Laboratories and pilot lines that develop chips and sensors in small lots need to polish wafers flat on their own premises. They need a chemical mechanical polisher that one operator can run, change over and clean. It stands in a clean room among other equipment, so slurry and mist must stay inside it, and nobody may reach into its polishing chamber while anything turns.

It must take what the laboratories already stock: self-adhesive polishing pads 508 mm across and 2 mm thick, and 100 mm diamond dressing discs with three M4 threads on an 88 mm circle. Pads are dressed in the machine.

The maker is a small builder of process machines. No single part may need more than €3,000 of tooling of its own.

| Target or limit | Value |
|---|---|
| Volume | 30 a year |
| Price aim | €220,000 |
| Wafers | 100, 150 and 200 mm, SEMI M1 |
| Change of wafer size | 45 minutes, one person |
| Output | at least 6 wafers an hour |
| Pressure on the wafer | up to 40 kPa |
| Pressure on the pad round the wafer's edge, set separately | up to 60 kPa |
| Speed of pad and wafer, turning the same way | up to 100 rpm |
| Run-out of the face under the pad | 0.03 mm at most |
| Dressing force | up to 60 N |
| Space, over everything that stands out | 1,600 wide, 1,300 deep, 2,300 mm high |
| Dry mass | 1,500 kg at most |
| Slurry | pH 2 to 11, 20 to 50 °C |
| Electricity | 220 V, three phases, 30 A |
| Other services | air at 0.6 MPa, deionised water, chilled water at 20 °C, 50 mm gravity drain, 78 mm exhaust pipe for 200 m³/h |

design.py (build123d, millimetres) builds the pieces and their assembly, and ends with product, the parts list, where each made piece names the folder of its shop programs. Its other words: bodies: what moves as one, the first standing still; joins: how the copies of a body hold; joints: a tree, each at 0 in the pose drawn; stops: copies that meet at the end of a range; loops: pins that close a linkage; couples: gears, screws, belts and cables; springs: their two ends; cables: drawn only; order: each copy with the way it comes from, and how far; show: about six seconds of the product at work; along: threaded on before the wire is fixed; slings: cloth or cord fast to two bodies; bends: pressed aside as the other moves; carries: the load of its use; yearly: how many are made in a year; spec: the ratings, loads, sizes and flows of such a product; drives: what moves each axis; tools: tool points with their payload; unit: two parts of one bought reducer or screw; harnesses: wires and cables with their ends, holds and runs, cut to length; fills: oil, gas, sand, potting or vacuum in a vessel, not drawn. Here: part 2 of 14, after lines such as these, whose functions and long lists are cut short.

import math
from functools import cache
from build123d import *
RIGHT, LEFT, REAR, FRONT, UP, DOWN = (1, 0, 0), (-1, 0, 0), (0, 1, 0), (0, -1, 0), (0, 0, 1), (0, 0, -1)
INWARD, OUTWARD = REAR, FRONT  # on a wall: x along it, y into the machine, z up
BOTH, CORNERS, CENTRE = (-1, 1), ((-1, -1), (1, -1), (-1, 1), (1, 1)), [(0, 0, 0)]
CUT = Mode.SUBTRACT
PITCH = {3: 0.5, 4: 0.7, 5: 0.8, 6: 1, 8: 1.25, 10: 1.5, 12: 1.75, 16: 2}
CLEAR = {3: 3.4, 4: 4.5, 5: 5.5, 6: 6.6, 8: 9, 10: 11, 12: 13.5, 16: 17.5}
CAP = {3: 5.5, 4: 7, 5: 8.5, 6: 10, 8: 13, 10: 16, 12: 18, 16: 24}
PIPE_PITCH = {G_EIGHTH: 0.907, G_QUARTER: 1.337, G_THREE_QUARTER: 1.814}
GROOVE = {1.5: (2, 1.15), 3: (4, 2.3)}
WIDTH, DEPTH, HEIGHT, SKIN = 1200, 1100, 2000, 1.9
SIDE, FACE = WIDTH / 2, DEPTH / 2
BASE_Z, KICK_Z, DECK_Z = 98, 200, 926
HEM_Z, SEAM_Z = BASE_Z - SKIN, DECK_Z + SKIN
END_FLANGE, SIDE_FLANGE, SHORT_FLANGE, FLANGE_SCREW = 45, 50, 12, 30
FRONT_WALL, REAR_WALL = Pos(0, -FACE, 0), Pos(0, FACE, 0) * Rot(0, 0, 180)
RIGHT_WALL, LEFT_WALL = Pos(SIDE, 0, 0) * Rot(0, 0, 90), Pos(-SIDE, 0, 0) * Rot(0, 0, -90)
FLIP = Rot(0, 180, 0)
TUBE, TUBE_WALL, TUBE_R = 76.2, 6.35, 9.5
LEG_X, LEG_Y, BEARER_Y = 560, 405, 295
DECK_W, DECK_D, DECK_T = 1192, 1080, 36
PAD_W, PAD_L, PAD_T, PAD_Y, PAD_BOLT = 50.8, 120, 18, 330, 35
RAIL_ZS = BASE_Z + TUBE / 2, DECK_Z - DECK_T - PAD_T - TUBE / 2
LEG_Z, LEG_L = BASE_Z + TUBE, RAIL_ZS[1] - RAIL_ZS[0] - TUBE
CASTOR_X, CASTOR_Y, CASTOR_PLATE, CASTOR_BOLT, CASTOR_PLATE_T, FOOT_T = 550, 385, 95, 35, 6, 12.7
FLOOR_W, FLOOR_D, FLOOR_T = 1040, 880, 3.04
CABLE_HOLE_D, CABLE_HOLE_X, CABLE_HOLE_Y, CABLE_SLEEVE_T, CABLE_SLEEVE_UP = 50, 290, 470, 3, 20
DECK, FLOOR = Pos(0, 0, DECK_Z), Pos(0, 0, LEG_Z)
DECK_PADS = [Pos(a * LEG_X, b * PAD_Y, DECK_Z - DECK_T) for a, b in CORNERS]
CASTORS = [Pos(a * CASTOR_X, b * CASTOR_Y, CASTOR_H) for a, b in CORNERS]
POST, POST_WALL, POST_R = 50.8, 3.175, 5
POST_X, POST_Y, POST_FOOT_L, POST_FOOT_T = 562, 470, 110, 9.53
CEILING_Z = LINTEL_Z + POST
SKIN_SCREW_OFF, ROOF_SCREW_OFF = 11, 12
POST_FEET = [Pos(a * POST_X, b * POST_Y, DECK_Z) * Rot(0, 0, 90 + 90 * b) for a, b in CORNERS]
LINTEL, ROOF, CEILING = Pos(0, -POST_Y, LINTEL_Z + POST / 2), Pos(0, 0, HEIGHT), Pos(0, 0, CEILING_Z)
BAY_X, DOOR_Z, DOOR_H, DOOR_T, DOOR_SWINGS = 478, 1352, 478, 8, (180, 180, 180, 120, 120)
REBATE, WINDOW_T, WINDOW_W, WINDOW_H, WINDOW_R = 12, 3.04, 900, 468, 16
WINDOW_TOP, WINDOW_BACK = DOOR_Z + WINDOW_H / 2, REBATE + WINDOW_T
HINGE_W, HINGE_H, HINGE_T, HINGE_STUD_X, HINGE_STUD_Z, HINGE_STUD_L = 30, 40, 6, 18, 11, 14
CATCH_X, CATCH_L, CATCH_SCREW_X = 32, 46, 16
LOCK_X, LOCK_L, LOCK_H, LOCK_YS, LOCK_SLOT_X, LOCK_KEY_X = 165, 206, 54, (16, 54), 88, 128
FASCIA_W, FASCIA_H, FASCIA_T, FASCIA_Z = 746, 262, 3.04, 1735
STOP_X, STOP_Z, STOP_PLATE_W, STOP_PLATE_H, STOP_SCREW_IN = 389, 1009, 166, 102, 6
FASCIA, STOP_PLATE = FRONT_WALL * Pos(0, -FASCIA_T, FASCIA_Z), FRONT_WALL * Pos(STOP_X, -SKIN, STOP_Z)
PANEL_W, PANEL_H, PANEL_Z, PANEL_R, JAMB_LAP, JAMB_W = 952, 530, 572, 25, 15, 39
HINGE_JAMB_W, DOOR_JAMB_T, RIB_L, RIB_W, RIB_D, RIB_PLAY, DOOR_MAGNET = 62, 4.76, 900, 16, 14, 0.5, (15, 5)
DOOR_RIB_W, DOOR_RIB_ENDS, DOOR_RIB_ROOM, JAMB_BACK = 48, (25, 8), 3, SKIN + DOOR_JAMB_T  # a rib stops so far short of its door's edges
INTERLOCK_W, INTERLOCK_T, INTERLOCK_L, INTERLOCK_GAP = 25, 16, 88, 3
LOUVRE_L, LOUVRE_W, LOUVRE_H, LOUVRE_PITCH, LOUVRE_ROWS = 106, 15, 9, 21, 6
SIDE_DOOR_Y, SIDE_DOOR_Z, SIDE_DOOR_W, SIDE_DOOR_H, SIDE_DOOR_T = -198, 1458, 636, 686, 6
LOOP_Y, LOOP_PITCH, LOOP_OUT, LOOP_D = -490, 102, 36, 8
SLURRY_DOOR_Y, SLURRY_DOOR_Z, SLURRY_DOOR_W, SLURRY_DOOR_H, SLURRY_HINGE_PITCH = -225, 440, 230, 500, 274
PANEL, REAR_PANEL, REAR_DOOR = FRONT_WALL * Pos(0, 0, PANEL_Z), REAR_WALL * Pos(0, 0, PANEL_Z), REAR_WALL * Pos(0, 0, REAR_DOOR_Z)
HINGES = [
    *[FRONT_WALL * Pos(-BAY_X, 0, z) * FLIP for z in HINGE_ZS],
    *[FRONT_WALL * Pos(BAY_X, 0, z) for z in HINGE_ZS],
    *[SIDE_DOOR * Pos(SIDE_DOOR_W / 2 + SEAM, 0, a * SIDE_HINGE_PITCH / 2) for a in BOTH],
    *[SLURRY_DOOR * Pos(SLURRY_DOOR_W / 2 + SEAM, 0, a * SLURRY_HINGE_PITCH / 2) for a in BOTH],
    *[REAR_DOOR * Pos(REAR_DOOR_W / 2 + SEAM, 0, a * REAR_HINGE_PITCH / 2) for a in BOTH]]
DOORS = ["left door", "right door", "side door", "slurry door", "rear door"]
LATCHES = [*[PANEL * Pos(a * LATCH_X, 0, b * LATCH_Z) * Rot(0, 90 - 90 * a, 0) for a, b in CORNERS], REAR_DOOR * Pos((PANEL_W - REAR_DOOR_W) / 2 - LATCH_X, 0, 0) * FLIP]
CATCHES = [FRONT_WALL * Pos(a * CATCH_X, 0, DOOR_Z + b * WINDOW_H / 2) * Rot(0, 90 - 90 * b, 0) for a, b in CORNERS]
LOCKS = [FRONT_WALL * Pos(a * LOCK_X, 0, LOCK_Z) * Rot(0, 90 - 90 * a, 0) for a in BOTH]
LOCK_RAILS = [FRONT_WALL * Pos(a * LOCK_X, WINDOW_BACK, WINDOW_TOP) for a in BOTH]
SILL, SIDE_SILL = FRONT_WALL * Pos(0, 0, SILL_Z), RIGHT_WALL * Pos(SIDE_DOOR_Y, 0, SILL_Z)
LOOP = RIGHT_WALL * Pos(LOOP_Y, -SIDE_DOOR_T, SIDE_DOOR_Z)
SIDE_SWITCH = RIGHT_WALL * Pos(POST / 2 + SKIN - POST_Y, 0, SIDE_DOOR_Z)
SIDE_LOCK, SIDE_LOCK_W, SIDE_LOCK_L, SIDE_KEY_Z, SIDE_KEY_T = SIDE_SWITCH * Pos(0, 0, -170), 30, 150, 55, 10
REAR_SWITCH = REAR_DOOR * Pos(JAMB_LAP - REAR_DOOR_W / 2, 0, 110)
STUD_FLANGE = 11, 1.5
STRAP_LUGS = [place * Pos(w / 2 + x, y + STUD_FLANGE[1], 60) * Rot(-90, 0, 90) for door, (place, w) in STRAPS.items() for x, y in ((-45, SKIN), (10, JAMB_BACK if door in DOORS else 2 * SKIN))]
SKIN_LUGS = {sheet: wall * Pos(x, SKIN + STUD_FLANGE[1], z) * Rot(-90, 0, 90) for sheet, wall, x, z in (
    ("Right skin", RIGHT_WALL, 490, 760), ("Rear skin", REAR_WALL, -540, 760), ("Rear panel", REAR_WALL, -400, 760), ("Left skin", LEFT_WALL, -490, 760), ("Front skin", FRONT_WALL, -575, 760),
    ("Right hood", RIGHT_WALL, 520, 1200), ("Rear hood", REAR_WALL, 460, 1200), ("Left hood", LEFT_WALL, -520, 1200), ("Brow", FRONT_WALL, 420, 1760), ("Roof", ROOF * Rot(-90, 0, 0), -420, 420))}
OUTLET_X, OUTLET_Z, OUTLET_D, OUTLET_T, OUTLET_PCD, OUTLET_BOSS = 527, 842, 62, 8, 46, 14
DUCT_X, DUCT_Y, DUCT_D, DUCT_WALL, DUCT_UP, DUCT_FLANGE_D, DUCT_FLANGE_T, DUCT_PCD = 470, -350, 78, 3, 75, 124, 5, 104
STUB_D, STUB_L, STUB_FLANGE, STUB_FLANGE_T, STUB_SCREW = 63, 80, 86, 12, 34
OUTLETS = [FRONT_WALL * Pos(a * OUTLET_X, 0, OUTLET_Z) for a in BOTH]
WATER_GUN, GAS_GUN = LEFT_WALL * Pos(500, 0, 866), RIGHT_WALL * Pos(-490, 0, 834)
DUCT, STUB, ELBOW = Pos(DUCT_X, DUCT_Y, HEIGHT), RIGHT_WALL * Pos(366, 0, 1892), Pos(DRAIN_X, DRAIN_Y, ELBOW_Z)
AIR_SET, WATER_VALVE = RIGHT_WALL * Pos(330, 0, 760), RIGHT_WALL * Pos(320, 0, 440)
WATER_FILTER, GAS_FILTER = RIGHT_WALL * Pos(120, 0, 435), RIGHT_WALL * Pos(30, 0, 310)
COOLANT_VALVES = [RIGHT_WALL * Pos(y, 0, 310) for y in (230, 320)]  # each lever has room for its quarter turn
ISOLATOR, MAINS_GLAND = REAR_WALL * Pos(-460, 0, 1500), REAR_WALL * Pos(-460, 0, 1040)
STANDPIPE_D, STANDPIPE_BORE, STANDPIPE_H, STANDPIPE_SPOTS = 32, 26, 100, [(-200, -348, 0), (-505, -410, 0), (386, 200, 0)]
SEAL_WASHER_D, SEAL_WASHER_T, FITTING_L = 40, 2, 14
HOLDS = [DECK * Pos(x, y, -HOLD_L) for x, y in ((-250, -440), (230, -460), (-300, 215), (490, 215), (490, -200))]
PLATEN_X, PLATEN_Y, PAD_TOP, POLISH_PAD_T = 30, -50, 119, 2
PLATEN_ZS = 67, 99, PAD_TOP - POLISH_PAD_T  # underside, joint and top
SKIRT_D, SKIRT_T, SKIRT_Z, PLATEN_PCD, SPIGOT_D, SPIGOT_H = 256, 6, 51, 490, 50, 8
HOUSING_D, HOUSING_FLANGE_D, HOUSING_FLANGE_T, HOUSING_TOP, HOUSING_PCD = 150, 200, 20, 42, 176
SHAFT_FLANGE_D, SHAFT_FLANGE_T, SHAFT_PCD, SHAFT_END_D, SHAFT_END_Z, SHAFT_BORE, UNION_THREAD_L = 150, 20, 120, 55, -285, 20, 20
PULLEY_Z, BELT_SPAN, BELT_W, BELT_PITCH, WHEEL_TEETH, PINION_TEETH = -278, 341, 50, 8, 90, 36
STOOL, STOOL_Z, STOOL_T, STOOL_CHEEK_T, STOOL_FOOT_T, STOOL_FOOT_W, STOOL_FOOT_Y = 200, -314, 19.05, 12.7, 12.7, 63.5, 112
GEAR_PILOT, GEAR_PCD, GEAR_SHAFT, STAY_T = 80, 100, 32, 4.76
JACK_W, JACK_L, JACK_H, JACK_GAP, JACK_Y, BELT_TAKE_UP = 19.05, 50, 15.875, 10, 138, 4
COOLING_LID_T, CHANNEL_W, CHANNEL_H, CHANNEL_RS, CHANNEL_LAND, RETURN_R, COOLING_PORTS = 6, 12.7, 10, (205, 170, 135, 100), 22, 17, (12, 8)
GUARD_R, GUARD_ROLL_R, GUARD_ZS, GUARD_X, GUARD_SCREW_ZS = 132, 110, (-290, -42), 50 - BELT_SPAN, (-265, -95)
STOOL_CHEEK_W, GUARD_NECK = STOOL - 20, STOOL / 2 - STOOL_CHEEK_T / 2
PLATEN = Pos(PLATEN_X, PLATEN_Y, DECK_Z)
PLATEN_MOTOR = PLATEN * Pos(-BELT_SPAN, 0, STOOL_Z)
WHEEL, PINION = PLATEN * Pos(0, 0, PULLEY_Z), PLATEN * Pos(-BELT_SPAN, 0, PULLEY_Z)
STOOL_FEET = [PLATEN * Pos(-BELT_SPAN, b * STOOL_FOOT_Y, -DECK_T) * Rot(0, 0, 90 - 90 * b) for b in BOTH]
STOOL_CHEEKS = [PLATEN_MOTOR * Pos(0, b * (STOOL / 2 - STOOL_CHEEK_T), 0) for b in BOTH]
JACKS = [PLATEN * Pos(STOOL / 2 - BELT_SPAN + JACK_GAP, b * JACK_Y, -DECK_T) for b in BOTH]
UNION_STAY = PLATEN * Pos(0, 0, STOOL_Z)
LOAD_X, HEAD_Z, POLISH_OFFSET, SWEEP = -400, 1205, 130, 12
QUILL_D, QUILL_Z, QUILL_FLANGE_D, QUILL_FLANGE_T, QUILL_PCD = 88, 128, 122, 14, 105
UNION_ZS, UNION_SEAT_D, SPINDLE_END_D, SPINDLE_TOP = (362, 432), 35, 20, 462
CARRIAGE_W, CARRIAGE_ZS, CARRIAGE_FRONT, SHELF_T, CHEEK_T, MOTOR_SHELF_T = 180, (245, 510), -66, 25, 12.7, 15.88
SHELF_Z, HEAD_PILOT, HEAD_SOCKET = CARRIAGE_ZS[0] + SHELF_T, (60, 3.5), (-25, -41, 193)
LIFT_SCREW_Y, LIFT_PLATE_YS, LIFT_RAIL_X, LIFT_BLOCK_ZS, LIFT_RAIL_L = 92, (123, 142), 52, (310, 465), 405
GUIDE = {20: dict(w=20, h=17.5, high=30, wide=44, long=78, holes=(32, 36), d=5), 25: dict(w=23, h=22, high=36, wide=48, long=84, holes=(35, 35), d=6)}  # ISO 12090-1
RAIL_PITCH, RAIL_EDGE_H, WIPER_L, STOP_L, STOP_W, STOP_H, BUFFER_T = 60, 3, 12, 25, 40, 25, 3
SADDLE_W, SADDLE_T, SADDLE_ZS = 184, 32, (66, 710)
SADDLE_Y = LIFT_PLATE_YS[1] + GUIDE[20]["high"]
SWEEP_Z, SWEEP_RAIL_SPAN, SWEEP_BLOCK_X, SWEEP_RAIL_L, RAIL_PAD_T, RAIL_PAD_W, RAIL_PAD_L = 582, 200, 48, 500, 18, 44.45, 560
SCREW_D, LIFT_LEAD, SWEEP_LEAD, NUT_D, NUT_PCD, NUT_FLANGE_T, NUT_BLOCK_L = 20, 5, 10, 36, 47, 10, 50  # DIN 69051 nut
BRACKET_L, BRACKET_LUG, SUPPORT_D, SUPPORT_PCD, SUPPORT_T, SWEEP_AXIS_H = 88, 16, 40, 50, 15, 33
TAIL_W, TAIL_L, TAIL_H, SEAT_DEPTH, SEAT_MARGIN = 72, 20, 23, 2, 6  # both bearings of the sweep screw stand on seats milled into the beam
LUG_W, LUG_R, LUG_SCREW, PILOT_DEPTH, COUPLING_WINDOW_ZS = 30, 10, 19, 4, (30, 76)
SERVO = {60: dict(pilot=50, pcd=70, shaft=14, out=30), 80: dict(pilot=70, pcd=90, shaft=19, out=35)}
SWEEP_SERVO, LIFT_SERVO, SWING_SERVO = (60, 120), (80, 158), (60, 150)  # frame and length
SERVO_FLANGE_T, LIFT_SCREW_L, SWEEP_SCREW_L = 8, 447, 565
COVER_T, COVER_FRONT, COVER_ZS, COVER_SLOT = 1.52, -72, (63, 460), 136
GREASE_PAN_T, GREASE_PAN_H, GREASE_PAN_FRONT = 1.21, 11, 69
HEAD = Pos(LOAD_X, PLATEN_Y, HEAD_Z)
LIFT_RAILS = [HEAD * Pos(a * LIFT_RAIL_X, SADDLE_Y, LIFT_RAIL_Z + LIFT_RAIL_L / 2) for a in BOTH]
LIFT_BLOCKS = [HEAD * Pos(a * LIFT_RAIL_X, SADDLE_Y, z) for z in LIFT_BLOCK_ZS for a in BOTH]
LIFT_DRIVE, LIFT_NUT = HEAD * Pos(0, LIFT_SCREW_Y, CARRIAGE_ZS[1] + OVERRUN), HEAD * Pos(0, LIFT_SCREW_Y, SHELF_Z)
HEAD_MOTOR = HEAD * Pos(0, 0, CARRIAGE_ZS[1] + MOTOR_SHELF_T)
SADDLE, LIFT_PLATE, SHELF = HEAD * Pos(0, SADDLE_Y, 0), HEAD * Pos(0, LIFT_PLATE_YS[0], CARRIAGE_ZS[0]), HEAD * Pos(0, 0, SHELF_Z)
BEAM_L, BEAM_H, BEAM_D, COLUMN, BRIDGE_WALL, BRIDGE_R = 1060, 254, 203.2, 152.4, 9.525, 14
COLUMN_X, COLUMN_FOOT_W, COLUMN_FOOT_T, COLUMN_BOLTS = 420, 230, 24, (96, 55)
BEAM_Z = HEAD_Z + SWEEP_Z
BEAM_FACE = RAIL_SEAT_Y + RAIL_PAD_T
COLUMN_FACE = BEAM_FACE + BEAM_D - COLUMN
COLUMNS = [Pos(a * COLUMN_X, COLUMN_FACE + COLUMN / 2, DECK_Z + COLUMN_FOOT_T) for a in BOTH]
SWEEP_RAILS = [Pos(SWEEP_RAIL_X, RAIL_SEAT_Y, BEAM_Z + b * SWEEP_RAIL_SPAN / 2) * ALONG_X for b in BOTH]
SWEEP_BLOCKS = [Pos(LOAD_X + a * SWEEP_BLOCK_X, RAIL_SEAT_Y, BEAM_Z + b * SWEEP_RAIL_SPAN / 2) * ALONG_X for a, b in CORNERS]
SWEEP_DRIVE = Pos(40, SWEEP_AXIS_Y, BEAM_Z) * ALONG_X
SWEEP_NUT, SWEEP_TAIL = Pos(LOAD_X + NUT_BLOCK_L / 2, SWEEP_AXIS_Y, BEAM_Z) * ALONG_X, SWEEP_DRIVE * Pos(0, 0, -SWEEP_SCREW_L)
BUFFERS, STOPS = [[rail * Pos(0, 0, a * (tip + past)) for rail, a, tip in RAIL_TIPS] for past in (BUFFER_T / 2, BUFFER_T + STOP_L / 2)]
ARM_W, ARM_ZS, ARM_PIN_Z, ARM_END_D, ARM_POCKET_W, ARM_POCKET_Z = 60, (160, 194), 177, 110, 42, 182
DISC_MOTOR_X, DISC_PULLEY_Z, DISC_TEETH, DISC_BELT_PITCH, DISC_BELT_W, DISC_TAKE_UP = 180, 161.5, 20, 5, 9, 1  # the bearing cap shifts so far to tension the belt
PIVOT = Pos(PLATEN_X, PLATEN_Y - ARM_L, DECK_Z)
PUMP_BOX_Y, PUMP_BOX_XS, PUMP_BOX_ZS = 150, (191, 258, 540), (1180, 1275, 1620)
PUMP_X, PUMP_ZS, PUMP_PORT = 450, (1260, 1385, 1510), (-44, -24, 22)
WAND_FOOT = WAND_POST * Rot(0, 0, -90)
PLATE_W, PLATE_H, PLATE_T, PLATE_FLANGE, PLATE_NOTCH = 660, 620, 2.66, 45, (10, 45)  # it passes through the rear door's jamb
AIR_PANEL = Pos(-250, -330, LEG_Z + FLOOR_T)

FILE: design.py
PRESSURE_SWITCHES = [AIR_PANEL * Pos(x, 0, 490) for x in (100, 160)]
LOCKOUT_VALVE, DUMP_VALVE, SHIELD_REGULATOR = [AIR_PANEL * Pos(x, 0, 90) for x in (170, 80, -135)]
DRIP_TRAY = Pos(310, SLURRY_DOOR_Y, LEG_Z + FLOOR_T)
BOTTLE_D, BOTTLE_PITCH, DRIP_TRAY_T = 118, 126, 3
BOTTLES = [DRIP_TRAY * Pos(k * BOTTLE_PITCH, 0, DRIP_TRAY_T) for k in (-1, 0, 1)]
RINSE_VALVES, RINSE_VALVE_XS, LEAK_SENSOR = FLOOR * Pos(250, 120, FLOOR_T), (-60, -20, 20, 60), FLOOR * Pos(40, 0, FLOOR_T) * Rot(-90, 0, 0)  # the pan is lowest in its middle

# Ways for cables and tubes
SEAL_BORE, TUBE_Y, TUBE_Z = 12.5, 204, 1215  # water and slurry leave the pump box by its side, and stay in the wet chamber
BOX_SEALS = [Pos(PUMP_BOX_XS[1], TUBE_Y, TUBE_Z) * Rot(0, -90, 0), Pos(*STANDPIPE_SPOTS[2][:2], PUMP_BOX_ZS[0]) * Rot(180, 0, 0)]
SEALS = [*[DECK * Pos(x, y, STANDPIPE_H) for x, y, _ in STANDPIPE_SPOTS], Pos(300, COLUMN_FACE, PUMP_ZS[1]) * Rot(-90, 0, 0), CEILING * Pos(518, -415, SKIN), *BOX_SEALS]
BEAM_TOP, BEAM_BACK, COLUMN_IN = BEAM_Z + BEAM_H / 2, BEAM_FACE + BEAM_D, COLUMN_X - COLUMN / 2
UNDER_DECK, UNDER_RAIL, LEG_IN, PAN_Z, LOFT_Z = DECK_Z - DECK_T, RAIL_ZS[1] - TUBE / 2, LEG_X - TUBE / 2, LEG_Z + FLOOR_T, CEILING_Z + SKIN
SADDLE_FACE, SADDLE_TOP, BAFFLE_BACK = PLATEN_Y + SADDLE_Y, HEAD_Z + SADDLE_ZS[1], POST / 2 - POST_Y + SKIN
MOTOR_LANE, LOOM_LANE, SUPPLY_LANE, HEAD_LANE, LOFT_LANE, FRONT_LANE, SIDE_LANE, SWING_LANE, AIR_LANE = 368, 418, 460, -400, 385, -417, 545, 250, -310

# Energy chain of the sweep, from the middle of its bend, and the angle that serves as its tow arm and as the carriage's mast
CHAIN_R, CHAIN_W, CHAIN_H, CHAIN_CHEEK, CHAIN_BAR, CHAIN_PITCH = 75, 50, 30, 5, 4, 26
CHAIN_ENDS, CHAIN_END_L, CHAIN_GAP, CHAIN_EAR, CHAIN_LINE_Z, CHAIN_CLAMP_D = (-40, -195), 30, 6, 16, 18, 20  # fixed and towed; at each end of the sweep a link stays straight
GLIDE_XS, GLIDE_YS, GLIDE_SCREW_SPOTS = (-225, -57, 280), (-93, -25, 93), ((-210, -38), (-45, -10))
ANGLE_W, ANGLE_T, ANGLE_L, ANGLE_FOOT, ANGLE_SCREW_X, ANGLE_SCREW_Z, MAST_X = 34, 3.04, 208, 80, 9, 68, 59
GLIDE = Pos(-205, 313, BEAM_TOP)
CHAIN = GLIDE * Pos(0, 0, COVER_T)
CABLE_BRACKETS = [Pos(LOAD_X, SADDLE_FACE - ANGLE_T, BEAM_TOP + COVER_T + CHAIN_W + ANGLE_T) * FLIP, HEAD_MOTOR * Location(Plane((MAST_X, -45, 0), LEFT, REAR))]


def on_face(host, normal, along, **points):
    """Named places on a face of that copy, with z off the face and x the way that a line leaves."""
    return {name: (host, Location(Plane(point, along, normal))) for name, point in points.items()}


# Tie mounts: screwed where they carry motor cables or a trunk, or stand near what moves; stuck on where the load is light or no screw may pierce
MOUNT_L, MOUNT_W, MOUNT_H, MOUNT_FOOT = 28, 16, 8, 2.5
SCREWED_TIES = {
    **on_face("Column-2", REAR, UP, supply1=(SUPPLY_LANE, BEAM_BACK, 1180), supply2=(SUPPLY_LANE, BEAM_BACK, 1320), column1=(LOOM_LANE, BEAM_BACK, 1230), column2=(LOOM_LANE, BEAM_BACK, 1520)),
    **on_face("Column-2", REAR, DOWN, motors1=(MOTOR_LANE, BEAM_BACK, 1580), motors2=(MOTOR_LANE, BEAM_BACK, 1290)),
    **on_face("Column-2", LEFT, REAR, right_entry=(COLUMN_IN, 383, 1032)),
    **on_face("Column-1", RIGHT, REAR, left_entry=(-COLUMN_IN, 383, 1032)),
    **on_face("Beam-1", REAR, UP, beam1=(400, BEAM_BACK, 1780), feed3=(HEAD_LANE, BEAM_BACK, 1830)),
    **on_face("Beam-1", REAR, RIGHT, sweep1=(150, BEAM_BACK, 1820), sweep2=(255, BEAM_BACK, 1820)),
    **on_face("Beam-1", REAR, LEFT, feed1=(-220, BEAM_BACK, 1700), feed2=(-310, BEAM_BACK, 1700)),
    **on_face("Beam-1", UP, FRONT, beam2=(LOFT_LANE, 310, BEAM_TOP), sweep3=(335, 320, BEAM_TOP)),
    **on_face("Beam-1", FRONT, DOWN, beam3=(LOFT_LANE, BEAM_FACE, 1790)),
    **on_face("Beam-1", FRONT, LEFT, limits1=(280, BEAM_FACE, 1854), limits2=(10, BEAM_FACE, 1854), limits3=(-170, BEAM_FACE, 1854), limits4=(-350, BEAM_FACE, 1854)),
    **on_face("Saddle-1", UP, FRONT, saddle_left=(LOAD_X - 82, SADDLE_FACE + SADDLE_T / 2, SADDLE_TOP)),
    **on_face("Saddle-1", UP, RIGHT, saddle_middle=(LOAD_X + 24, SADDLE_FACE + SADDLE_T / 2, SADDLE_TOP), saddle_right=(LOAD_X + 76, SADDLE_FACE + SADDLE_T / 2, SADDLE_TOP)),
    **on_face("Saddle-1", FRONT, DOWN, **{f"saddle{k}": (LOAD_X - 83, SADDLE_FACE, z) for k, z in enumerate((1770, 1625, 1520, 1415), 1)}),
    **on_face("Cable bracket-2", FRONT, LEFT, mast=(CABLE_BRACKETS[1] * Pos(0, HEAD_SOCKET[2], 0)).position),
    **on_face("Arm hood-1", REAR, RIGHT, arm=(PIVOT * Pos(15, ARM_W / 2 + COVER_T, 208)).position),
    **on_face("Deck cross rail-2", DOWN, FRONT, motors3=(SWING_LANE, 10 + BEARER_Y, UNDER_RAIL)),
    **on_face("Deck cross rail-2", DOWN, LEFT, platen1=(20, 278, UNDER_RAIL), platen2=(-210, 278, UNDER_RAIL), left1=(-430, BEARER_Y, UNDER_RAIL)),
    **on_face("Stool cheek-2", REAR, DOWN, platen3=(PLATEN_MOTOR * Pos(0, GUARD_NECK, 120)).position),
    **on_face("Deck-1", DOWN, FRONT, swing1=(SWING_LANE, 0, UNDER_DECK)),
    **on_face("Deck cross rail-1", DOWN, FRONT, swing2=(SWING_LANE, 10 - BEARER_Y, UNDER_RAIL)),
    **on_face("Deck side rail-1", DOWN, FRONT, left2=(-SIDE_LANE, 120, UNDER_RAIL), left3=(-SIDE_LANE, -160, UNDER_RAIL)),
    **on_face("Deck cross rail-1", DOWN, RIGHT, front1=(-455, AIR_LANE, UNDER_RAIL), front2=(-330, AIR_LANE, UNDER_RAIL)),
}
STUCK_TIES = {
    **on_face("Column-2", LEFT, FRONT, mains=(COLUMN_IN, 383, 1500)),
    **on_face("Column-2", LEFT, UP, pumps1=(COLUMN_IN, 288, 1110), pumps2=(COLUMN_IN, 288, 1280)),
    **on_face("Column-1", REAR, UP, head_air1=(HEAD_LANE, BEAM_BACK, 1230), head_air2=(HEAD_LANE, BEAM_BACK, 1520)),
    **on_face("Motor shelf-1", FRONT, DOWN, shelf=(HEAD_MOTOR * Pos(0, -45, -MOTOR_SHELF_T / 2)).position),
    **on_face("Rear hood-1", FRONT, LEFT, fan_lead=(-150, FACE - SKIN, 1750)),
    **on_face("Ceiling-1", UP, FRONT, loft1=(LOFT_LANE, 60, LOFT_Z), loft2=(LOFT_LANE, -170, LOFT_Z), loft3=(LOFT_LANE, -330, LOFT_Z)),
    **on_face("Ceiling-1", UP, LEFT, loft4=(280, FRONT_LANE, LOFT_Z), loft5=(110, FRONT_LANE, LOFT_Z), loft6=(-190, FRONT_LANE, LOFT_Z)),
    **on_face("Screen case-1", REAR, RIGHT, screen1=(FASCIA * Pos(40, 40, 30)).position, screen2=(FASCIA * Pos(210, 40, 30)).position),
    **on_face("Switch post-1", FRONT, DOWN, **{f"post{k}": (POST_X, -POST_Y - POST / 2, z) for k, z in enumerate((1580, 1300, 1090), 1)}),
    **on_face("Right baffle-1", REAR, DOWN, side_door=(537, BAFFLE_BACK, 1490)),
    **on_face("Left baffle-1", REAR, UP, **{f"shield{k}": (-537, BAFFLE_BACK, z) for k, z in enumerate((1170, 1330, 1440), 1)}),
    **on_face("Leg-1", RIGHT, UP, leg1=(-LEG_IN, -410, 450)),
    **on_face("Leg-1", REAR, DOWN, island1=(-SIDE_LANE, TUBE / 2 - LEG_Y, 580)),
    **on_face("Leg-4", LEFT, DOWN, wet2=(LEG_IN, 390, 720), wet3=(LEG_IN, 390, 400)),
    **on_face("Floor pan-1", UP, LEFT, wet4=(380, 200, PAN_Z), wet5=(130, 200, PAN_Z)),
    **on_face("Deck side rail-1", RIGHT, UP, leg2=(-LEG_IN, -410, RAIL_ZS[1])),
    **on_face("Deck side rail-2", DOWN, FRONT, air1=(SIDE_LANE, 190, UNDER_RAIL), air2=(SIDE_LANE, -100, UNDER_RAIL)),
    **on_face("Deck cross rail-1", DOWN, RIGHT, front3=(-205, AIR_LANE, UNDER_RAIL)),
    **on_face("Deck cross rail-1", DOWN, FRONT, water2=(330, -BEARER_Y, UNDER_RAIL)),
    **on_face("Deck cross rail-1", FRONT, UP, conditioner2=(STANDPIPE_SPOTS[0][0], -BEARER_Y - TUBE / 2, 845)),
    **on_face("Deck cross rail-1", REAR, LEFT, air3=(400, TUBE / 2 - BEARER_Y, 845), air4=(80, TUBE / 2 - BEARER_Y, 845)),
    **on_face("Deck cross rail-2", DOWN, FRONT, level1=(455, BEARER_Y, UNDER_RAIL)),
    **on_face("Deck-1", DOWN, RIGHT, wet1=(420, CABLE_HOLE_Y, UNDER_DECK)),
    **on_face("Deck-1", DOWN, FRONT, water1=(315, -20, UNDER_DECK)),
    **on_face("Deck-1", DOWN, REAR, slurry1=(365, -130, UNDER_DECK)),
    **on_face("Deck-1", DOWN, LEFT, jets1=(60, 150, UNDER_DECK), jets2=(-330, 150, UNDER_DECK), gun1=(150, -505, UNDER_DECK), gun2=(-130, -505, UNDER_DECK), gun3=(-400, -505, UNDER_DECK)),
    **on_face("Air panel-1", FRONT, UP, conditioner1=(AIR_PANEL * Pos(60, 0, 500)).position),
    **on_face("Air panel-1", FRONT, DOWN, panel_edge=(AIR_PANEL * Pos(198, 0, 490)).position),
    **on_face("Air panel-1", REAR, DOWN, air5=(AIR_PANEL * Pos(198, PLATE_T, 380)).position),
}
TIES, TIE_BODIES = SCREWED_TIES | STUCK_TIES, {"Saddle-1": "saddle", "Cable bracket-2": "carriage", "Arm hood-1": "arm"}

# Earth studs on the frames: one for each skin's strap, in the order of SKIN_LUGS, then one for each frame's own lead
FRAME_STUDS = {
    **on_face("Leg-4", REAR, DOWN, right_skin=(575, LEG_Y + TUBE / 2, 760), rear_skin=(542, LEG_Y + TUBE / 2, 760), rear_panel=(542, LEG_Y + TUBE / 2, 620)),
    **on_face("Leg-3", REAR, DOWN, left_skin=(-545, LEG_Y + TUBE / 2, 760)),
    **on_face("Leg-1", FRONT, DOWN, front_skin=(-LEG_X, -LEG_Y - TUBE / 2, 760)),
    **on_face("Post-3", REAR, DOWN, right_hood=(550, POST_Y + POST / 2, 1200)),
    **on_face("Post-2", RIGHT, DOWN, rear_hood=(POST / 2 - POST_X, POST_Y, 1200)),
    **on_face("Post-2", REAR, DOWN, left_hood=(-550, POST_Y + POST / 2, 1200)),
    **on_face("Switch post-1", LEFT, DOWN, brow=(POST_X - POST / 2, -POST_Y, 1800)),
    **on_face("Beam-1", REAR, DOWN, roof=(-500, BEAM_BACK, 1870)),
    **on_face("Leg-4", LEFT, UP, base_frame=(LEG_IN, 420, 610)),
    **on_face("Beam-1", REAR, DOWN, bridge=(465, BEAM_BACK, 1700)),
    **on_face("Post-3", LEFT, DOWN, upper_frame=(POST_X - POST / 2, POST_Y, 1700)),
}
FRAME_LUGS = {name: (host, place * Pos(0, 0, STUD_FLANGE[1])) for name, (host, place) in FRAME_STUDS.items()}
STUD_LUGS = [*STRAP_LUGS, *SKIN_LUGS.values(), *[place for _, place in FRAME_LUGS.values()]]


# ---------------------------------------------------------------- features

def ring_of(pcd, count, z=0, start=0):
    """Points on a pitch circle about z."""
    turns = [math.radians(start + 360 * k / count) for k in range(count)]
    return [(pcd / 2 * math.cos(t), pcd / 2 * math.sin(t), z) for t in turns]


def ends(size):
    """From and to; a single size lies about the middle."""
    return tuple(sorted(size)) if isinstance(size, tuple) else (-size / 2, size / 2)


def rounded_path(corners, close=False):
    """Lines and arcs through corners (u, v), (u, v, radius) or (u, v, -chamfer)."""
    spots, edges, runs = [Vector(*c[:2]) for c in corners], [], []
    for k, (corner, spot) in enumerate(zip(corners, spots)):
        if len(corner) < 3 or not corner[2]:
            runs.append((spot, None, spot))
            continue
        a, b = (spots[k - 1] - spot).normalized(), (spots[(k + 1) % len(spots)] - spot).normalized()
        if corner[2] < 0:
            runs.append((spot - a * corner[2], None, spot - b * corner[2]))
            continue
        half = math.acos(a.dot(b)) / 2
        reach = corner[2] / math.tan(half)
        runs.append((spot + a * reach, spot + (a + b).normalized() * corner[2] * (1 / math.sin(half) - 1), spot + b * reach))
    for k, (start, middle, end) in enumerate(runs):
        if middle is not None:
            edges.append(Edge.make_three_point_arc(start, middle, end))
        elif start != end:
            edges.append(Edge.make_line(start, end))
        following = runs[(k + 1) % len(runs)][0]
        if (close or k < len(runs) - 1) and (following - end).length > 1e-6:
            edges.append(Edge.make_line(end, following))
    return Wire(edges)


def prism(corners, axis, span, mode=Mode.ADD):
    """An outline extruded along x (y, z), y (x, z) or z (x, y)."""
    a, b = ends(span)
    plane, way = {"x": (Plane.YZ.offset(a), RIGHT), "y": (Plane.XZ.offset(-a), REAR), "z": (Plane.XY.offset(a), UP)}[axis]
    return extrude(plane * Face(rounded_path(corners, True)), amount=b - a, dir=way, mode=mode)


def block(xs, ys, zs, r=0, axis="z", mode=Mode.ADD):
    """A rectangle extruded along the axis, with corners of radius r."""
    us, vs, span = {"x": (ys, zs, xs), "y": (xs, zs, ys), "z": (xs, ys, zs)}[axis]
    (u0, u1), (v0, v1) = ends(us), ends(vs)
    return prism([(u0, v0, r), (u1, v0, r), (u1, v1, r), (u0, v1, r)], axis, span, mode)


def turned(profile, way=UP, at=(0, 0, 0), mode=Mode.ADD):
    """A profile (radius, length) revolved about the line through at."""
    frame = Location(Plane(at, z_dir=way))
    return revolve(frame * (Plane.XZ * Face(rounded_path(profile, True))), Axis(at, way), mode=mode)


def rounds(points, way, d, length, mode=Mode.ADD, sides=0):
    """Circles (or polygons, d across flats) at the points, extruded along way."""
    with BuildSketch(*[Plane(p, z_dir=way) for p in points]) as circles:
        RegularPolygon(d / 2, sides, major_radius=False) if sides else Circle(d / 2)
    return extrude(circles.sketch, amount=length, dir=way, mode=mode)


def holes(points, way, d, depth, sides=0):
    return rounds(points, way, d, depth, CUT, sides)


def drilled(at, way, d, depth):
    """A blind hole with the drill's point."""
    turned([(0, 0), (d / 2, 0), (d / 2, depth), (0, depth + 0.3 * d)], way, at, CUT)


def blind_thread(points, way, d, depth, pitch=None):
    """Tapped holes, with the drill's run-on."""
    pitch = pitch or (PITCH | PIPE_PITCH)[d]
    holes(points, way, d, depth)
    holes(points, way, round(d - pitch, 1), depth + 2 * pitch)


def sleeve(outside, bore, span, way=UP, at=(0, 0, 0), mode=Mode.ADD):
    a, b = ends(span)
    return turned([(bore / 2, a), (outside / 2, a), (outside / 2, b), (bore / 2, b)], way, at, mode)


def face_groove(size, at, way=UP):
    """The groove for an O-ring (bore, cord) in a face that looks that way."""
    (bore, cord), (width, depth) = size, GROOVE[size[1]]
    sleeve(bore + cord + width, bore + cord - width, (-depth, 0), way, at, CUT)


def shaft_groove(size, d, z, depth=None):
    """The groove for an O-ring (bore, cord) round a shaft of that diameter."""
    width, usual = GROOVE[size[1]]
    sleeve(d, d - 2 * (depth or usual), width, UP, (0, 0, z), CUT)


def male_thread(d, pitch, tip, root):
    """Profile of a thread from its chamfered tip to the end of its relief, DIN 76."""
    way, fall = math.copysign(1, root - tip), round(0.75 * pitch, 1)
    relief = root - way * math.ceil(2 * pitch)
    return [(d / 2 - fall, tip), (d / 2, tip + way * fall), (d / 2, relief), (d / 2 - fall, relief), (d / 2 - fall, root)]


def undercut(r, shoulder, way, width=3):
    """Profile of the relief in which a ground seat, running that way, ends at its shoulder."""
    return [(r, shoulder - width * way), (r - 0.3, shoulder - width * way), (r - 0.3, shoulder)]


def clip_groove(clip, r, top):
    """Profile of a circlip's groove in a shaft of that radius, rising to top."""
    root, width = clip[0] / 2, clip[1]
    return [(r, top - width), (root, top - width), (root, top), (r, top)]


def box_tube(w, h, wall, r, axis, span):
    for inset, mode in ((0, Mode.ADD), (wall, CUT)):
        u, v = w / 2 - inset, h / 2 - inset
        prism([(-u, -v, r - inset), (u, -v, r - inset), (u, v, r - inset), (-u, v, r - inset)], axis, span, mode)


def folded(path, t, axis, span):
    """Sheet that lies to the left of the path; its bends have an inside radius of t, or of the corner's third number."""
    spots = [Vector(*c[:2]) for c in path]
    ways = [(b - a).normalized() for a, b in zip(spots, spots[1:])]
    near, far = [], []
    for corner, spot, a, b in zip(path, spots, ways[:1] + ways, ways + ways[-1:]):
        r, turn = corner[2] if len(corner) > 2 else t, a.cross(b).Z
        other = spot + Vector(-a.Y - b.Y, a.X + b.X) * (t / (1 + a.dot(b)))
        radii = (0, 0) if abs(turn) < 1e-9 else (r + t, r) if turn > 0 else (r, r + t)
        near.append((spot.X, spot.Y, radii[0]))
        far.append((other.X, other.Y, radii[1]))
    return prism(near + far[::-1], axis, span)

def louvres(spots):
    """Hoods punched outward in a wall's sheet, open at the bottom."""
    l, w, h = LOUVRE_L / 2, LOUVRE_W / 2, LOUVRE_H
    with BuildPart() as hood:
        prism([(0, w), (-h, -w), (0, -w)], "x", LOUVRE_L)
        prism([(-l, 0), (h - l, -h), (l - h, -h), (l, 0)], "z", LOUVRE_W, Mode.INTERSECT)
    with Locations(*[(x, 0, z) for x, z in spots]):
        add(hood.part)
    with Locations(*[(x, SKIN, z) for x, z in spots]):
        add(hood.part, mode=CUT)


def spot(place, point=(0, 0, 0), seen_from=Location()):
    """Where a point of a placed piece lies, in the machine or in another piece."""
    return tuple(round(v, 6) for v in (seen_from.inverse() * place * Pos(point)).position)


def heading(place, way, seen_from=Location()):
    return tuple(round(b - a, 6) for a, b in zip(spot(place, seen_from=seen_from), spot(place, way, seen_from)))


# ---------------------------------------------------------------- fastenings

STANDARD = {"Cap screw": "ISO4762", "Button screw": "ISO7380", "Flat screw": "ISO10642", "Set screw": "ISO4026", "Nut": "ISO4032"}
FASTENERS = {}
CLINCH_D, CLINCH_H, CLINCH_SHANK = 7.9, 2, (5.4, 0.9)  # self-clinching nut M4
# Set screws, and the screws of motors and of all that turns or slides, are set with medium thread lock; those of the head's change parts go in dry.
# In the 3 mm walls of tubes and floor pan, M5 is tightened to 3 N m and M6 to 5 N m; those through the pan are set with sealant.


class Screws:
    """Like screws or nuts that bear at the points of each place, and run along way through grip into their thread."""

    def __init__(self, kind, d, length, places, points, way, grip=0, body="frame", sink=0):
        self.kind, self.d, self.length, self.points, self.way, self.grip, self.sink = kind, d, length, points, way, grip, sink
        self.places = places if isinstance(places, list) else [places]
        piece = f"{kind} M{d}" + (f"x{length}" if length else "")
        fitted, self.names = FASTENERS.setdefault(piece, []), []
        for place, owner in zip(self.places, body if isinstance(body, list) else [body] * len(self.places)):
            self.names.append([f"{piece}-{len(fitted) + k + 1}" for k in range(len(points))])
            fitted += [(name, owner, place * Location(Plane(p, z_dir=-Vector(way)))) for name, p in zip(self.names[-1], points)]

    def seats(self, piece, along, only):
        for place in self.places if only is None else [self.places[k] for k in only]:
            yield [spot(place, Vector(p) + Vector(self.way) * along, piece) for p in self.points], heading(place, self.way, piece)

    def clear(self, piece, only=None, d=None):
        """Clearance holes, with counterbores or countersinks, in the piece at that place."""
        for points, way in self.seats(piece, 0, only):
            holes(points, way, d or CLEAR[self.d], self.grip)
            if self.sink:
                holes(points, -Vector(way), CAP[self.d] + 1, self.sink)
            for point in points if self.kind == "Flat screw" else []:
                turned([(0, 0), (1.12 * self.d, 0), (0, 1.12 * self.d)], way, point, CUT)

    def tap(self, piece, only=None, wall=None):
        """Tapped holes in the piece at that place: through a wall, or blind with the drill's run-on."""
        depth = self.length - self.grip + 2 * PITCH[self.d]
        for points, way in self.seats(piece, self.grip, only):
            holes(points, way, self.d, wall) if wall else blind_thread(points, way, self.d, depth)

    def clinch(self, piece):
        """Holes for self-clinching nuts in the sheet at that place."""
        for points, way in self.seats(piece, self.grip, None):
            holes(points, way, CLINCH_SHANK[0], SKIN)

    def nuts(self):
        """Where those nuts stand, on the sheet's far face."""
        return [place * Location(Plane(Vector(p) + Vector(self.way) * (self.grip + SKIN), z_dir=self.way)) for place in self.places for p in self.points]

    def threads(self, piece, only=None, wall=None):
        depth = wall or self.length - self.grip + 2 * PITCH[self.d]
        return [thread(self.d, p, way, depth) for points, way in self.seats(piece, self.grip, only) for p in points]

    def singly(self, aside=0, via=()):
        """The steps that put them in one by one, where room is short: from aside of their pattern, and by way of the stations ("z", 1440)."""
        steps = []
        for place, names in zip(self.places, self.names):
            for name, point in zip(names, self.points):
                moves = [Vector(heading(place, self.way)) * -(self.length + self.sink + 1)]
                if aside:
                    moves.append(Vector(heading(place, (*point[:2], 0))).normalized() * aside)
                for axis, value in via:
                    way = Vector({"x": RIGHT, "y": REAR, "z": UP}[axis])
                    moves.append(way * (value - sum(moves, Vector(spot(place, point))).dot(way)))
                steps.append(put(name, path=[list(move) for move in moves]))
        return steps

    def fit(self, *only):
        """The steps that put them in."""
        return [put(self.names[k], heading(self.places[k], -Vector(self.way)), (self.length or 12) + self.sink + 1) for k in only or range(len(self.places))]


def thread(d, start, way, length, male=False, pitch=None):
    return {"male": male, "d": d, "pitch": pitch or (PITCH | PIPE_PITCH)[d], "from": list(start), "to": list(Vector(start) + Vector(way) * length)}


def put(names, way=None, travel=None, **more):
    step = {"put": [names] if isinstance(names, str) else list(names), **more}
    return {**step, "from": list(way), "travel": travel} if way else step


def pulley_levels(pitch, belt):
    """Tops of a timing pulley's lower flange, teeth, upper flange and hub."""
    flange, spare, hub = {8: (2, 4, 14), 5: (1, 2, 7)}[pitch]
    return flange, flange + belt + spare, 2 * flange + belt + spare, 2 * flange + belt + spare + hub


END_WALLS, SIDE_WALLS = [FRONT_WALL, REAR_WALL], [LEFT_WALL, RIGHT_WALL]
CASTOR_SCREWS = Screws("Cap screw", 10, 16, CASTORS, [(a * CASTOR_BOLT, b * CASTOR_BOLT, -CASTOR_PLATE_T) for a, b in CORNERS], UP, CASTOR_PLATE_T)
FLOOR_SCREWS = Screws("Button screw", 6, 12, FLOOR, [(a * 260, b * LEG_Y, FLOOR_T) for a, b in CORNERS], DOWN, FLOOR_T)
DECK_SCREWS = Screws("Cap screw", 12, 40, DECK_PADS, [(0, b * PAD_BOLT, DECK_T - 13) for b in BOTH], DOWN, DECK_T - 13, sink=13)
POST_SCREWS = Screws("Cap screw", 8, 30, [*POST_FEET, WAND_FOOT], [(0, y, POST_FOOT_T) for y in (44, 72)], DOWN, POST_FOOT_T)
END_HEM_SCREWS = Screws("Button screw", 6, 12, END_WALLS, [(x, FACE - LEG_Y, HEM_Z) for x in (-400, 0, 400)], UP, SKIN)
SIDE_HEM_SCREWS = Screws("Button screw", 6, 12, SIDE_WALLS, [(x, SIDE - LEG_X, HEM_Z) for x in (-230, 0, 230)], UP, SKIN)
SEAM_SCREW_XS = -360, -120, 120, 360
FRONT_SEAM_SCREWS = Screws("Cap screw", 6, 16, FRONT_WALL, [(x, FLANGE_SCREW, SEAM_Z) for x in SEAM_SCREW_XS], DOWN, SKIN)
REAR_SEAM_SCREWS = Screws("Button screw", 6, 12, REAR_WALL, [(x, FLANGE_SCREW, SEAM_Z + SKIN) for x in SEAM_SCREW_XS], DOWN, 2 * SKIN)
SIDE_SEAM_SCREWS = Screws("Cap screw", 6, 16, SIDE_WALLS, [(x, FLANGE_SCREW, SEAM_Z) for x in (-200, 0, 200)], DOWN, SKIN)
END_TOP_SCREWS = Screws("Button screw", 5, 10, END_WALLS, [(x, FACE - POST_Y - SKIN_SCREW_OFF, HEIGHT) for x in (-510, -400, 0, 400, 510)], DOWN, SKIN)
SIDE_TOP_SCREWS = Screws("Button screw", 5, 10, SIDE_WALLS, [(x, SIDE - POST_X - SKIN_SCREW_OFF, HEIGHT) for x in (-400, 0, 400)], DOWN, SKIN)
ROOF_SCREWS = Screws("Button screw", 5, 10, ROOF, [p for a, b in CORNERS for p in ((a * 300, b * (POST_Y - ROOF_SCREW_OFF), 0), (a * (POST_X - ROOF_SCREW_OFF), b * 230, 0))], DOWN, SKIN)
SILL_SCREWS = Screws("Cap screw", 4, 12, SILL, [(x, SKIN, -2.5) for x in (-420, -140, 140, 420)], OUTWARD, SKIN)
SIDE_SILL_SCREWS = Screws("Cap screw", 4, 12, SIDE_SILL, [(x, SKIN, 0) for x in (-220, 0, 220)], OUTWARD, SKIN)
LEAF_NUTS = [Screws("Nut", 5, 0, HINGES[2 * k:2 * k + 2], [(HINGE_STUD_X, SKIN + t, b * HINGE_STUD_Z) for b in BOTH], OUTWARD, SKIN + t) for k, t in enumerate((WINDOW_T, WINDOW_T, SIDE_DOOR_T, DOOR_JAMB_T, DOOR_JAMB_T))]
WING_NUTS = [Screws("Nut", 5, 0, HINGES[2 * k:2 * k + 2], [(-HINGE_STUD_X, t, b * HINGE_STUD_Z) for b in BOTH], OUTWARD, t, DOORS[k]) for k, t in enumerate((DOOR_T, DOOR_T, SIDE_DOOR_T, 2 * SKIN, 2 * SKIN))]
CATCH_SCREWS = Screws("Cap screw", 3, 8, CATCHES, [(a * CATCH_SCREW_X, WINDOW_BACK + 2, 5) for a in BOTH], OUTWARD, 2)
LOCK_SCREWS = Screws("Cap screw", 4, 40, LOCK_RAILS, [(a * 50, 23, 20 - LOCK_H) for a in BOTH], UP, LOCK_H - 20, sink=20)
LOCK_KEY_SCREWS = Screws("Button screw", 5, 12, LOCKS, [(LOCK_KEY_X - LOCK_X, 0, b * 12) for b in BOTH], INWARD, DOOR_T, DOORS[:2])
FASCIA_NUTS = Screws("Nut", 4, 0, FASCIA, [(x, FASCIA_T + SKIN, b * 116) for x in (-358, 0, 358) for b in BOTH], OUTWARD, SKIN)
FASCIA_STUDS = [(x, FASCIA_T, z) for x, _, z in FASCIA_NUTS.points]
STOP_PLATE_SCREWS = Screws("Button screw", 4, 8, STOP_PLATE, [(a * (STOP_PLATE_W / 2 - STOP_SCREW_IN), 0, b * (STOP_PLATE_H / 2 - STOP_SCREW_IN)) for a, b in CORNERS], INWARD, SKIN)
CAM_SCREWS = Screws("Button screw", 4, 8, LATCHES, [(0, 17.5, 0)], OUTWARD, 0.5, [f"latch {k}" for k in range(1, 6)])
REAR_PANEL_SCREWS = Screws("Button screw", 4, 8, REAR_PANEL, [(x, 0, b * (PANEL_H - JAMB_LAP) / 2) for x in (-400, 0, 400) for b in BOTH], INWARD, SKIN)
LOOP_SCREWS = Screws("Flat screw", 4, 16, LOOP, [(0, SIDE_DOOR_T, b * LOOP_PITCH / 2) for b in BOTH], OUTWARD, SIDE_DOOR_T, "side door")
SIDE_SWITCH_SCREWS = Screws("Cap screw", 4, 40, SIDE_SWITCH, [(25, 30, b * 34) for b in BOTH], LEFT, 25 + SKIN)
SIDE_LOCK_SCREWS = Screws("Cap screw", 4, 40, SIDE_LOCK, [(SIDE_LOCK_W, 30, z) for z in (-60, 20)], LEFT, SIDE_LOCK_W + SKIN)
SIDE_KEY_SCREWS = Screws("Flat screw", 4, 16, SIDE_LOCK, [(SIDE_LOCK_W / 2, -SIDE_DOOR_T, SIDE_KEY_Z + b * 22) for b in BOTH], INWARD, SIDE_DOOR_T, "side door")
REAR_SWITCH_SCREWS = Screws("Cap screw", 4, 12, REAR_SWITCH, [(-INTERLOCK_W / 2, JAMB_BACK + INTERLOCK_T / 2, b * 34) for b in BOTH], OUTWARD, INTERLOCK_T / 2, sink=INTERLOCK_T / 2)
OUTLET_SCREWS = Screws("Cap screw", 4, 8, OUTLETS, [(x, 4 - OUTLET_T, z) for x, z, _ in ring_of(OUTLET_PCD, 4)], INWARD, OUTLET_T - 4, sink=4)
CLIP_SCREWS = Screws("Cap screw", 4, 8, WATER_GUN, [(0, SKIN, z) for z in (-18, -32)], OUTWARD, SKIN)
PEG_SCREW = Screws("Cap screw", 6, 16, GAS_GUN, [(0, SKIN, 0)], OUTWARD, SKIN)
DUCT_SCREWS = Screws("Cap screw", 4, 12, DUCT, ring_of(DUCT_PCD, 4, DUCT_FLANGE_T, 45), DOWN, DUCT_FLANGE_T)
STUB_SCREWS = Screws("Cap screw", 4, 12, STUB, [(a * STUB_SCREW, SKIN, b * STUB_SCREW) for a, b in CORNERS], OUTWARD, SKIN)
UTILITY_SCREWS = Screws("Cap screw", 4, 8, [AIR_SET, WATER_VALVE, WATER_FILTER, GAS_FILTER, *COOLANT_VALVES], [(a * 20, SKIN, 0) for a in BOTH], OUTWARD, SKIN)
ISOLATOR_SCREWS = Screws("Cap screw", 4, 8, ISOLATOR, [(a * 26, SKIN, a * 26) for a in BOTH], OUTWARD, SKIN)
BASIN_SCREWS = Screws("Cap screw", 10, 16, HOLDS, [(0, 0, -SEAL_WASHER_T)], UP, SEAL_WASHER_T)  # 3 N m
HOUSING_SCREWS = Screws("Cap screw", 10, 35, PLATEN, ring_of(HOUSING_PCD, 6, HOUSING_FLANGE_T), DOWN, HOUSING_FLANGE_T)
PLATEN_BASE_SCREWS = Screws("Cap screw", 10, 35, PLATEN, ring_of(SHAFT_PCD, 6, PLATEN_ZS[1] - 12, 30), DOWN, PLATEN_ZS[1] - 12 - PLATEN_ZS[0], "platen", 12)
PLATEN_SCREWS = Screws("Flat screw", 5, 35, PLATEN, ring_of(PLATEN_PCD, 6, PLATEN_ZS[2]), DOWN, PLATEN_ZS[2] - PLATEN_ZS[1] + COOLING_LID_T, "platen")
STOOL_SCREWS = Screws("Cap screw", 10, 35, STOOL_FEET, [(a * 70, 12, -STOOL_FOOT_T) for a in BOTH], UP, STOOL_FOOT_T)
GEAR_SCREWS = Screws("Cap screw", 10, 35, PLATEN_MOTOR, ring_of(GEAR_PCD, 4, STOOL_T, 45), DOWN, STOOL_T)
JACK_BLOCK_SCREWS = Screws("Cap screw", 6, 30, JACKS, [(JACK_W / 2, b * 16, -JACK_H) for b in BOTH], UP, JACK_H)
JACK_SCREWS = Screws("Set screw", 8, 40, JACKS, [(40 - JACK_GAP, 0, -JACK_H / 2)], LEFT, 40 - JACK_GAP - JACK_W)
JACK_NUTS = Screws("Nut", 8, 0, JACKS, [(JACK_W, 0, -JACK_H / 2)], LEFT)
HUB_Z, DISC_HUB_Z = sum(pulley_levels(BELT_PITCH, BELT_W)[2:]) / 2, sum(pulley_levels(DISC_BELT_PITCH, DISC_BELT_W)[2:]) / 2
WHEEL_SCREW = Screws("Set screw", 8, 16, WHEEL, [(SHAFT_END_D / 2 + 16, 0, HUB_Z)], LEFT, body="platen")
PINION_SCREW = Screws("Set screw", 8, 16, PINION, [(GEAR_SHAFT / 2 + 16, 0, HUB_Z)], LEFT, body="platen motor")
STAY_SCREW = Screws("Cap screw", 6, 16, UNION_STAY, [(STOOL / 2 - BELT_SPAN - 13, 0, -STAY_T)], UP, STAY_T)
GUARD_SCREWS = [Screws("Button screw", 5, 10, PLATEN, [(GUARD_X, b * (GUARD_NECK + COVER_T), z) for z in GUARD_SCREW_ZS], (0, -b, 0), COVER_T) for b in BOTH]
GUARD_END_SCREWS = Screws("Button screw", 5, 10, STOOL_CHEEKS, [(-STOOL_CHEEK_W / 2 - COVER_T, 0, z - STOOL_Z) for z in GUARD_SCREW_ZS], RIGHT, COVER_T)
COLUMN_SCREWS = Screws("Cap screw", 16, 50, COLUMNS, [(a * COLUMN_BOLTS[0], b * COLUMN_BOLTS[1], 0) for a, b in CORNERS], DOWN, COLUMN_FOOT_T)
SWEEP_RAIL_SCREWS = Screws("Cap screw", 6, 20, SWEEP_RAILS, [(0, -13, (k - 3.5) * RAIL_PITCH) for k in range(8)], REAR, 13, sink=9)
LIFT_RAIL_SCREWS = Screws("Cap screw", 5, 20, LIFT_RAILS, [(0, -9, (k - 3) * RAIL_PITCH) for k in range(7)], REAR, 9, "saddle", 8.5)
SWEEP_BLOCK_SCREWS = Screws("Cap screw", 6, 30, SWEEP_BLOCKS, [(a * GUIDE[25]["holes"][0] / 2, -GUIDE[25]["high"] - 23, b * GUIDE[25]["holes"][1] / 2) for a, b in CORNERS], REAR, 23, "saddle", SADDLE_T - 23)
LIFT_BLOCK_SCREWS = Screws("Cap screw", 5, 25, LIFT_BLOCKS, [(a * GUIDE[20]["holes"][0] / 2, LIFT_PLATE_YS[0] - SADDLE_Y, b * GUIDE[20]["holes"][1] / 2) for a, b in CORNERS], REAR, LIFT_PLATE_YS[1] - LIFT_PLATE_YS[0], "carriage")
STOP_SCREWS = Screws("Cap screw", 6, 30, STOPS, [(a * 11, -19, 0) for a in BOTH], REAR, 19, ["frame"] * 4 + ["saddle"] * 2, STOP_H - 19)
SWEEP_BRACKET_SCREWS = Screws("Cap screw", 8, 30, SWEEP_DRIVE, [(a * (SWEEP_SERVO[0] / 2 + LUG_SCREW), SWEEP_AXIS_H - BRACKET_LUG, BRACKET_L / 2 + b * 26) for a, b in CORNERS], REAR, BRACKET_LUG)
LIFT_BRACKET_SCREWS = Screws("Cap screw", 8, 30, LIFT_DRIVE, [(a * (LIFT_SERVO[0] / 2 + LUG_SCREW), SADDLE_Y - LIFT_SCREW_Y - BRACKET_LUG, BRACKET_L / 2 + b * 26) for a, b in CORNERS], REAR, BRACKET_LUG, "saddle")
SUPPORT_SCREWS = Screws("Cap screw", 5, 20, [SWEEP_DRIVE, LIFT_DRIVE], ring_of(SUPPORT_PCD, 4, 6 - SUPPORT_T, 45), UP, SUPPORT_T - 6, ["frame", "saddle"], 6)
TAIL_SCREWS = Screws("Cap screw", 6, 30, SWEEP_TAIL, [(a * 28, SWEEP_AXIS_H - TAIL_H, TAIL_L / 2) for a in BOTH], REAR, TAIL_H)
BALL_NUT_SCREWS = Screws("Cap screw", 6, 20, [SWEEP_NUT, LIFT_NUT], ring_of(NUT_PCD, 4, NUT_FLANGE_T, 45), DOWN, NUT_FLANGE_T, ["saddle", "carriage"])
NUT_BLOCK_SCREWS = Screws("Cap screw", 6, 30, SADDLE, [(a * 13, SADDLE_T - 18, SWEEP_Z + b * 28) for a, b in CORNERS], REAR, 18, "saddle", SADDLE_T - 18)
SWEEP_MOTOR_SCREWS = Screws("Cap screw", 5, 20, SWEEP_DRIVE, ring_of(SERVO[60]["pcd"], 4, BRACKET_L + SERVO_FLANGE_T, 45), DOWN, SERVO_FLANGE_T)
LIFT_MOTOR_SCREWS = Screws("Cap screw", 5, 20, LIFT_DRIVE, ring_of(SERVO[80]["pcd"], 4, BRACKET_L + SERVO_FLANGE_T, 45), DOWN, SERVO_FLANGE_T, "saddle")
QUILL_SCREWS = Screws("Cap screw", 8, 30, HEAD, ring_of(QUILL_PCD, 6, SHELF_Z + QUILL_FLANGE_T), DOWN, QUILL_FLANGE_T, "carriage")
MOTOR_SHELF_SCREWS = Screws("Cap screw", 6, 30, HEAD_MOTOR, [(a * (CARRIAGE_W - CHEEK_T) / 2, b * 32, 0) for a, b in CORNERS], DOWN, MOTOR_SHELF_T, "carriage")
HEAD_MOTOR_SCREWS = Screws("Cap screw", 6, 30, HEAD_MOTOR, ring_of(70, 4, -MOTOR_SHELF_T, 45), UP, MOTOR_SHELF_T, "carriage")
AIR_UNION_SCREWS = Screws("Cap screw", 5, 20, [HEAD, HEAD * Rot(0, 0, 180)], [(CARRIAGE_W / 2 - 6, 0, sum(UNION_ZS) / 2)], LEFT, 0, "carriage", 6)  # their tips stand loose in the union's arms
GREASE_PAN_SCREWS = Screws("Button screw", 4, 8, SADDLE, [(a * 40, SADDLE_T / 2, SADDLE_ZS[0] - GREASE_PAN_T) for a in BOTH], UP, GREASE_PAN_T, "saddle")
COVER_SCREWS = [Screws("Button screw", 4, 8, HEAD, [(a * (SADDLE_W / 2 + COVER_T), SADDLE_Y + SADDLE_T / 2, z) for z in (130, 400)], (-a, 0, 0), COVER_T, "saddle") for a in BOTH]
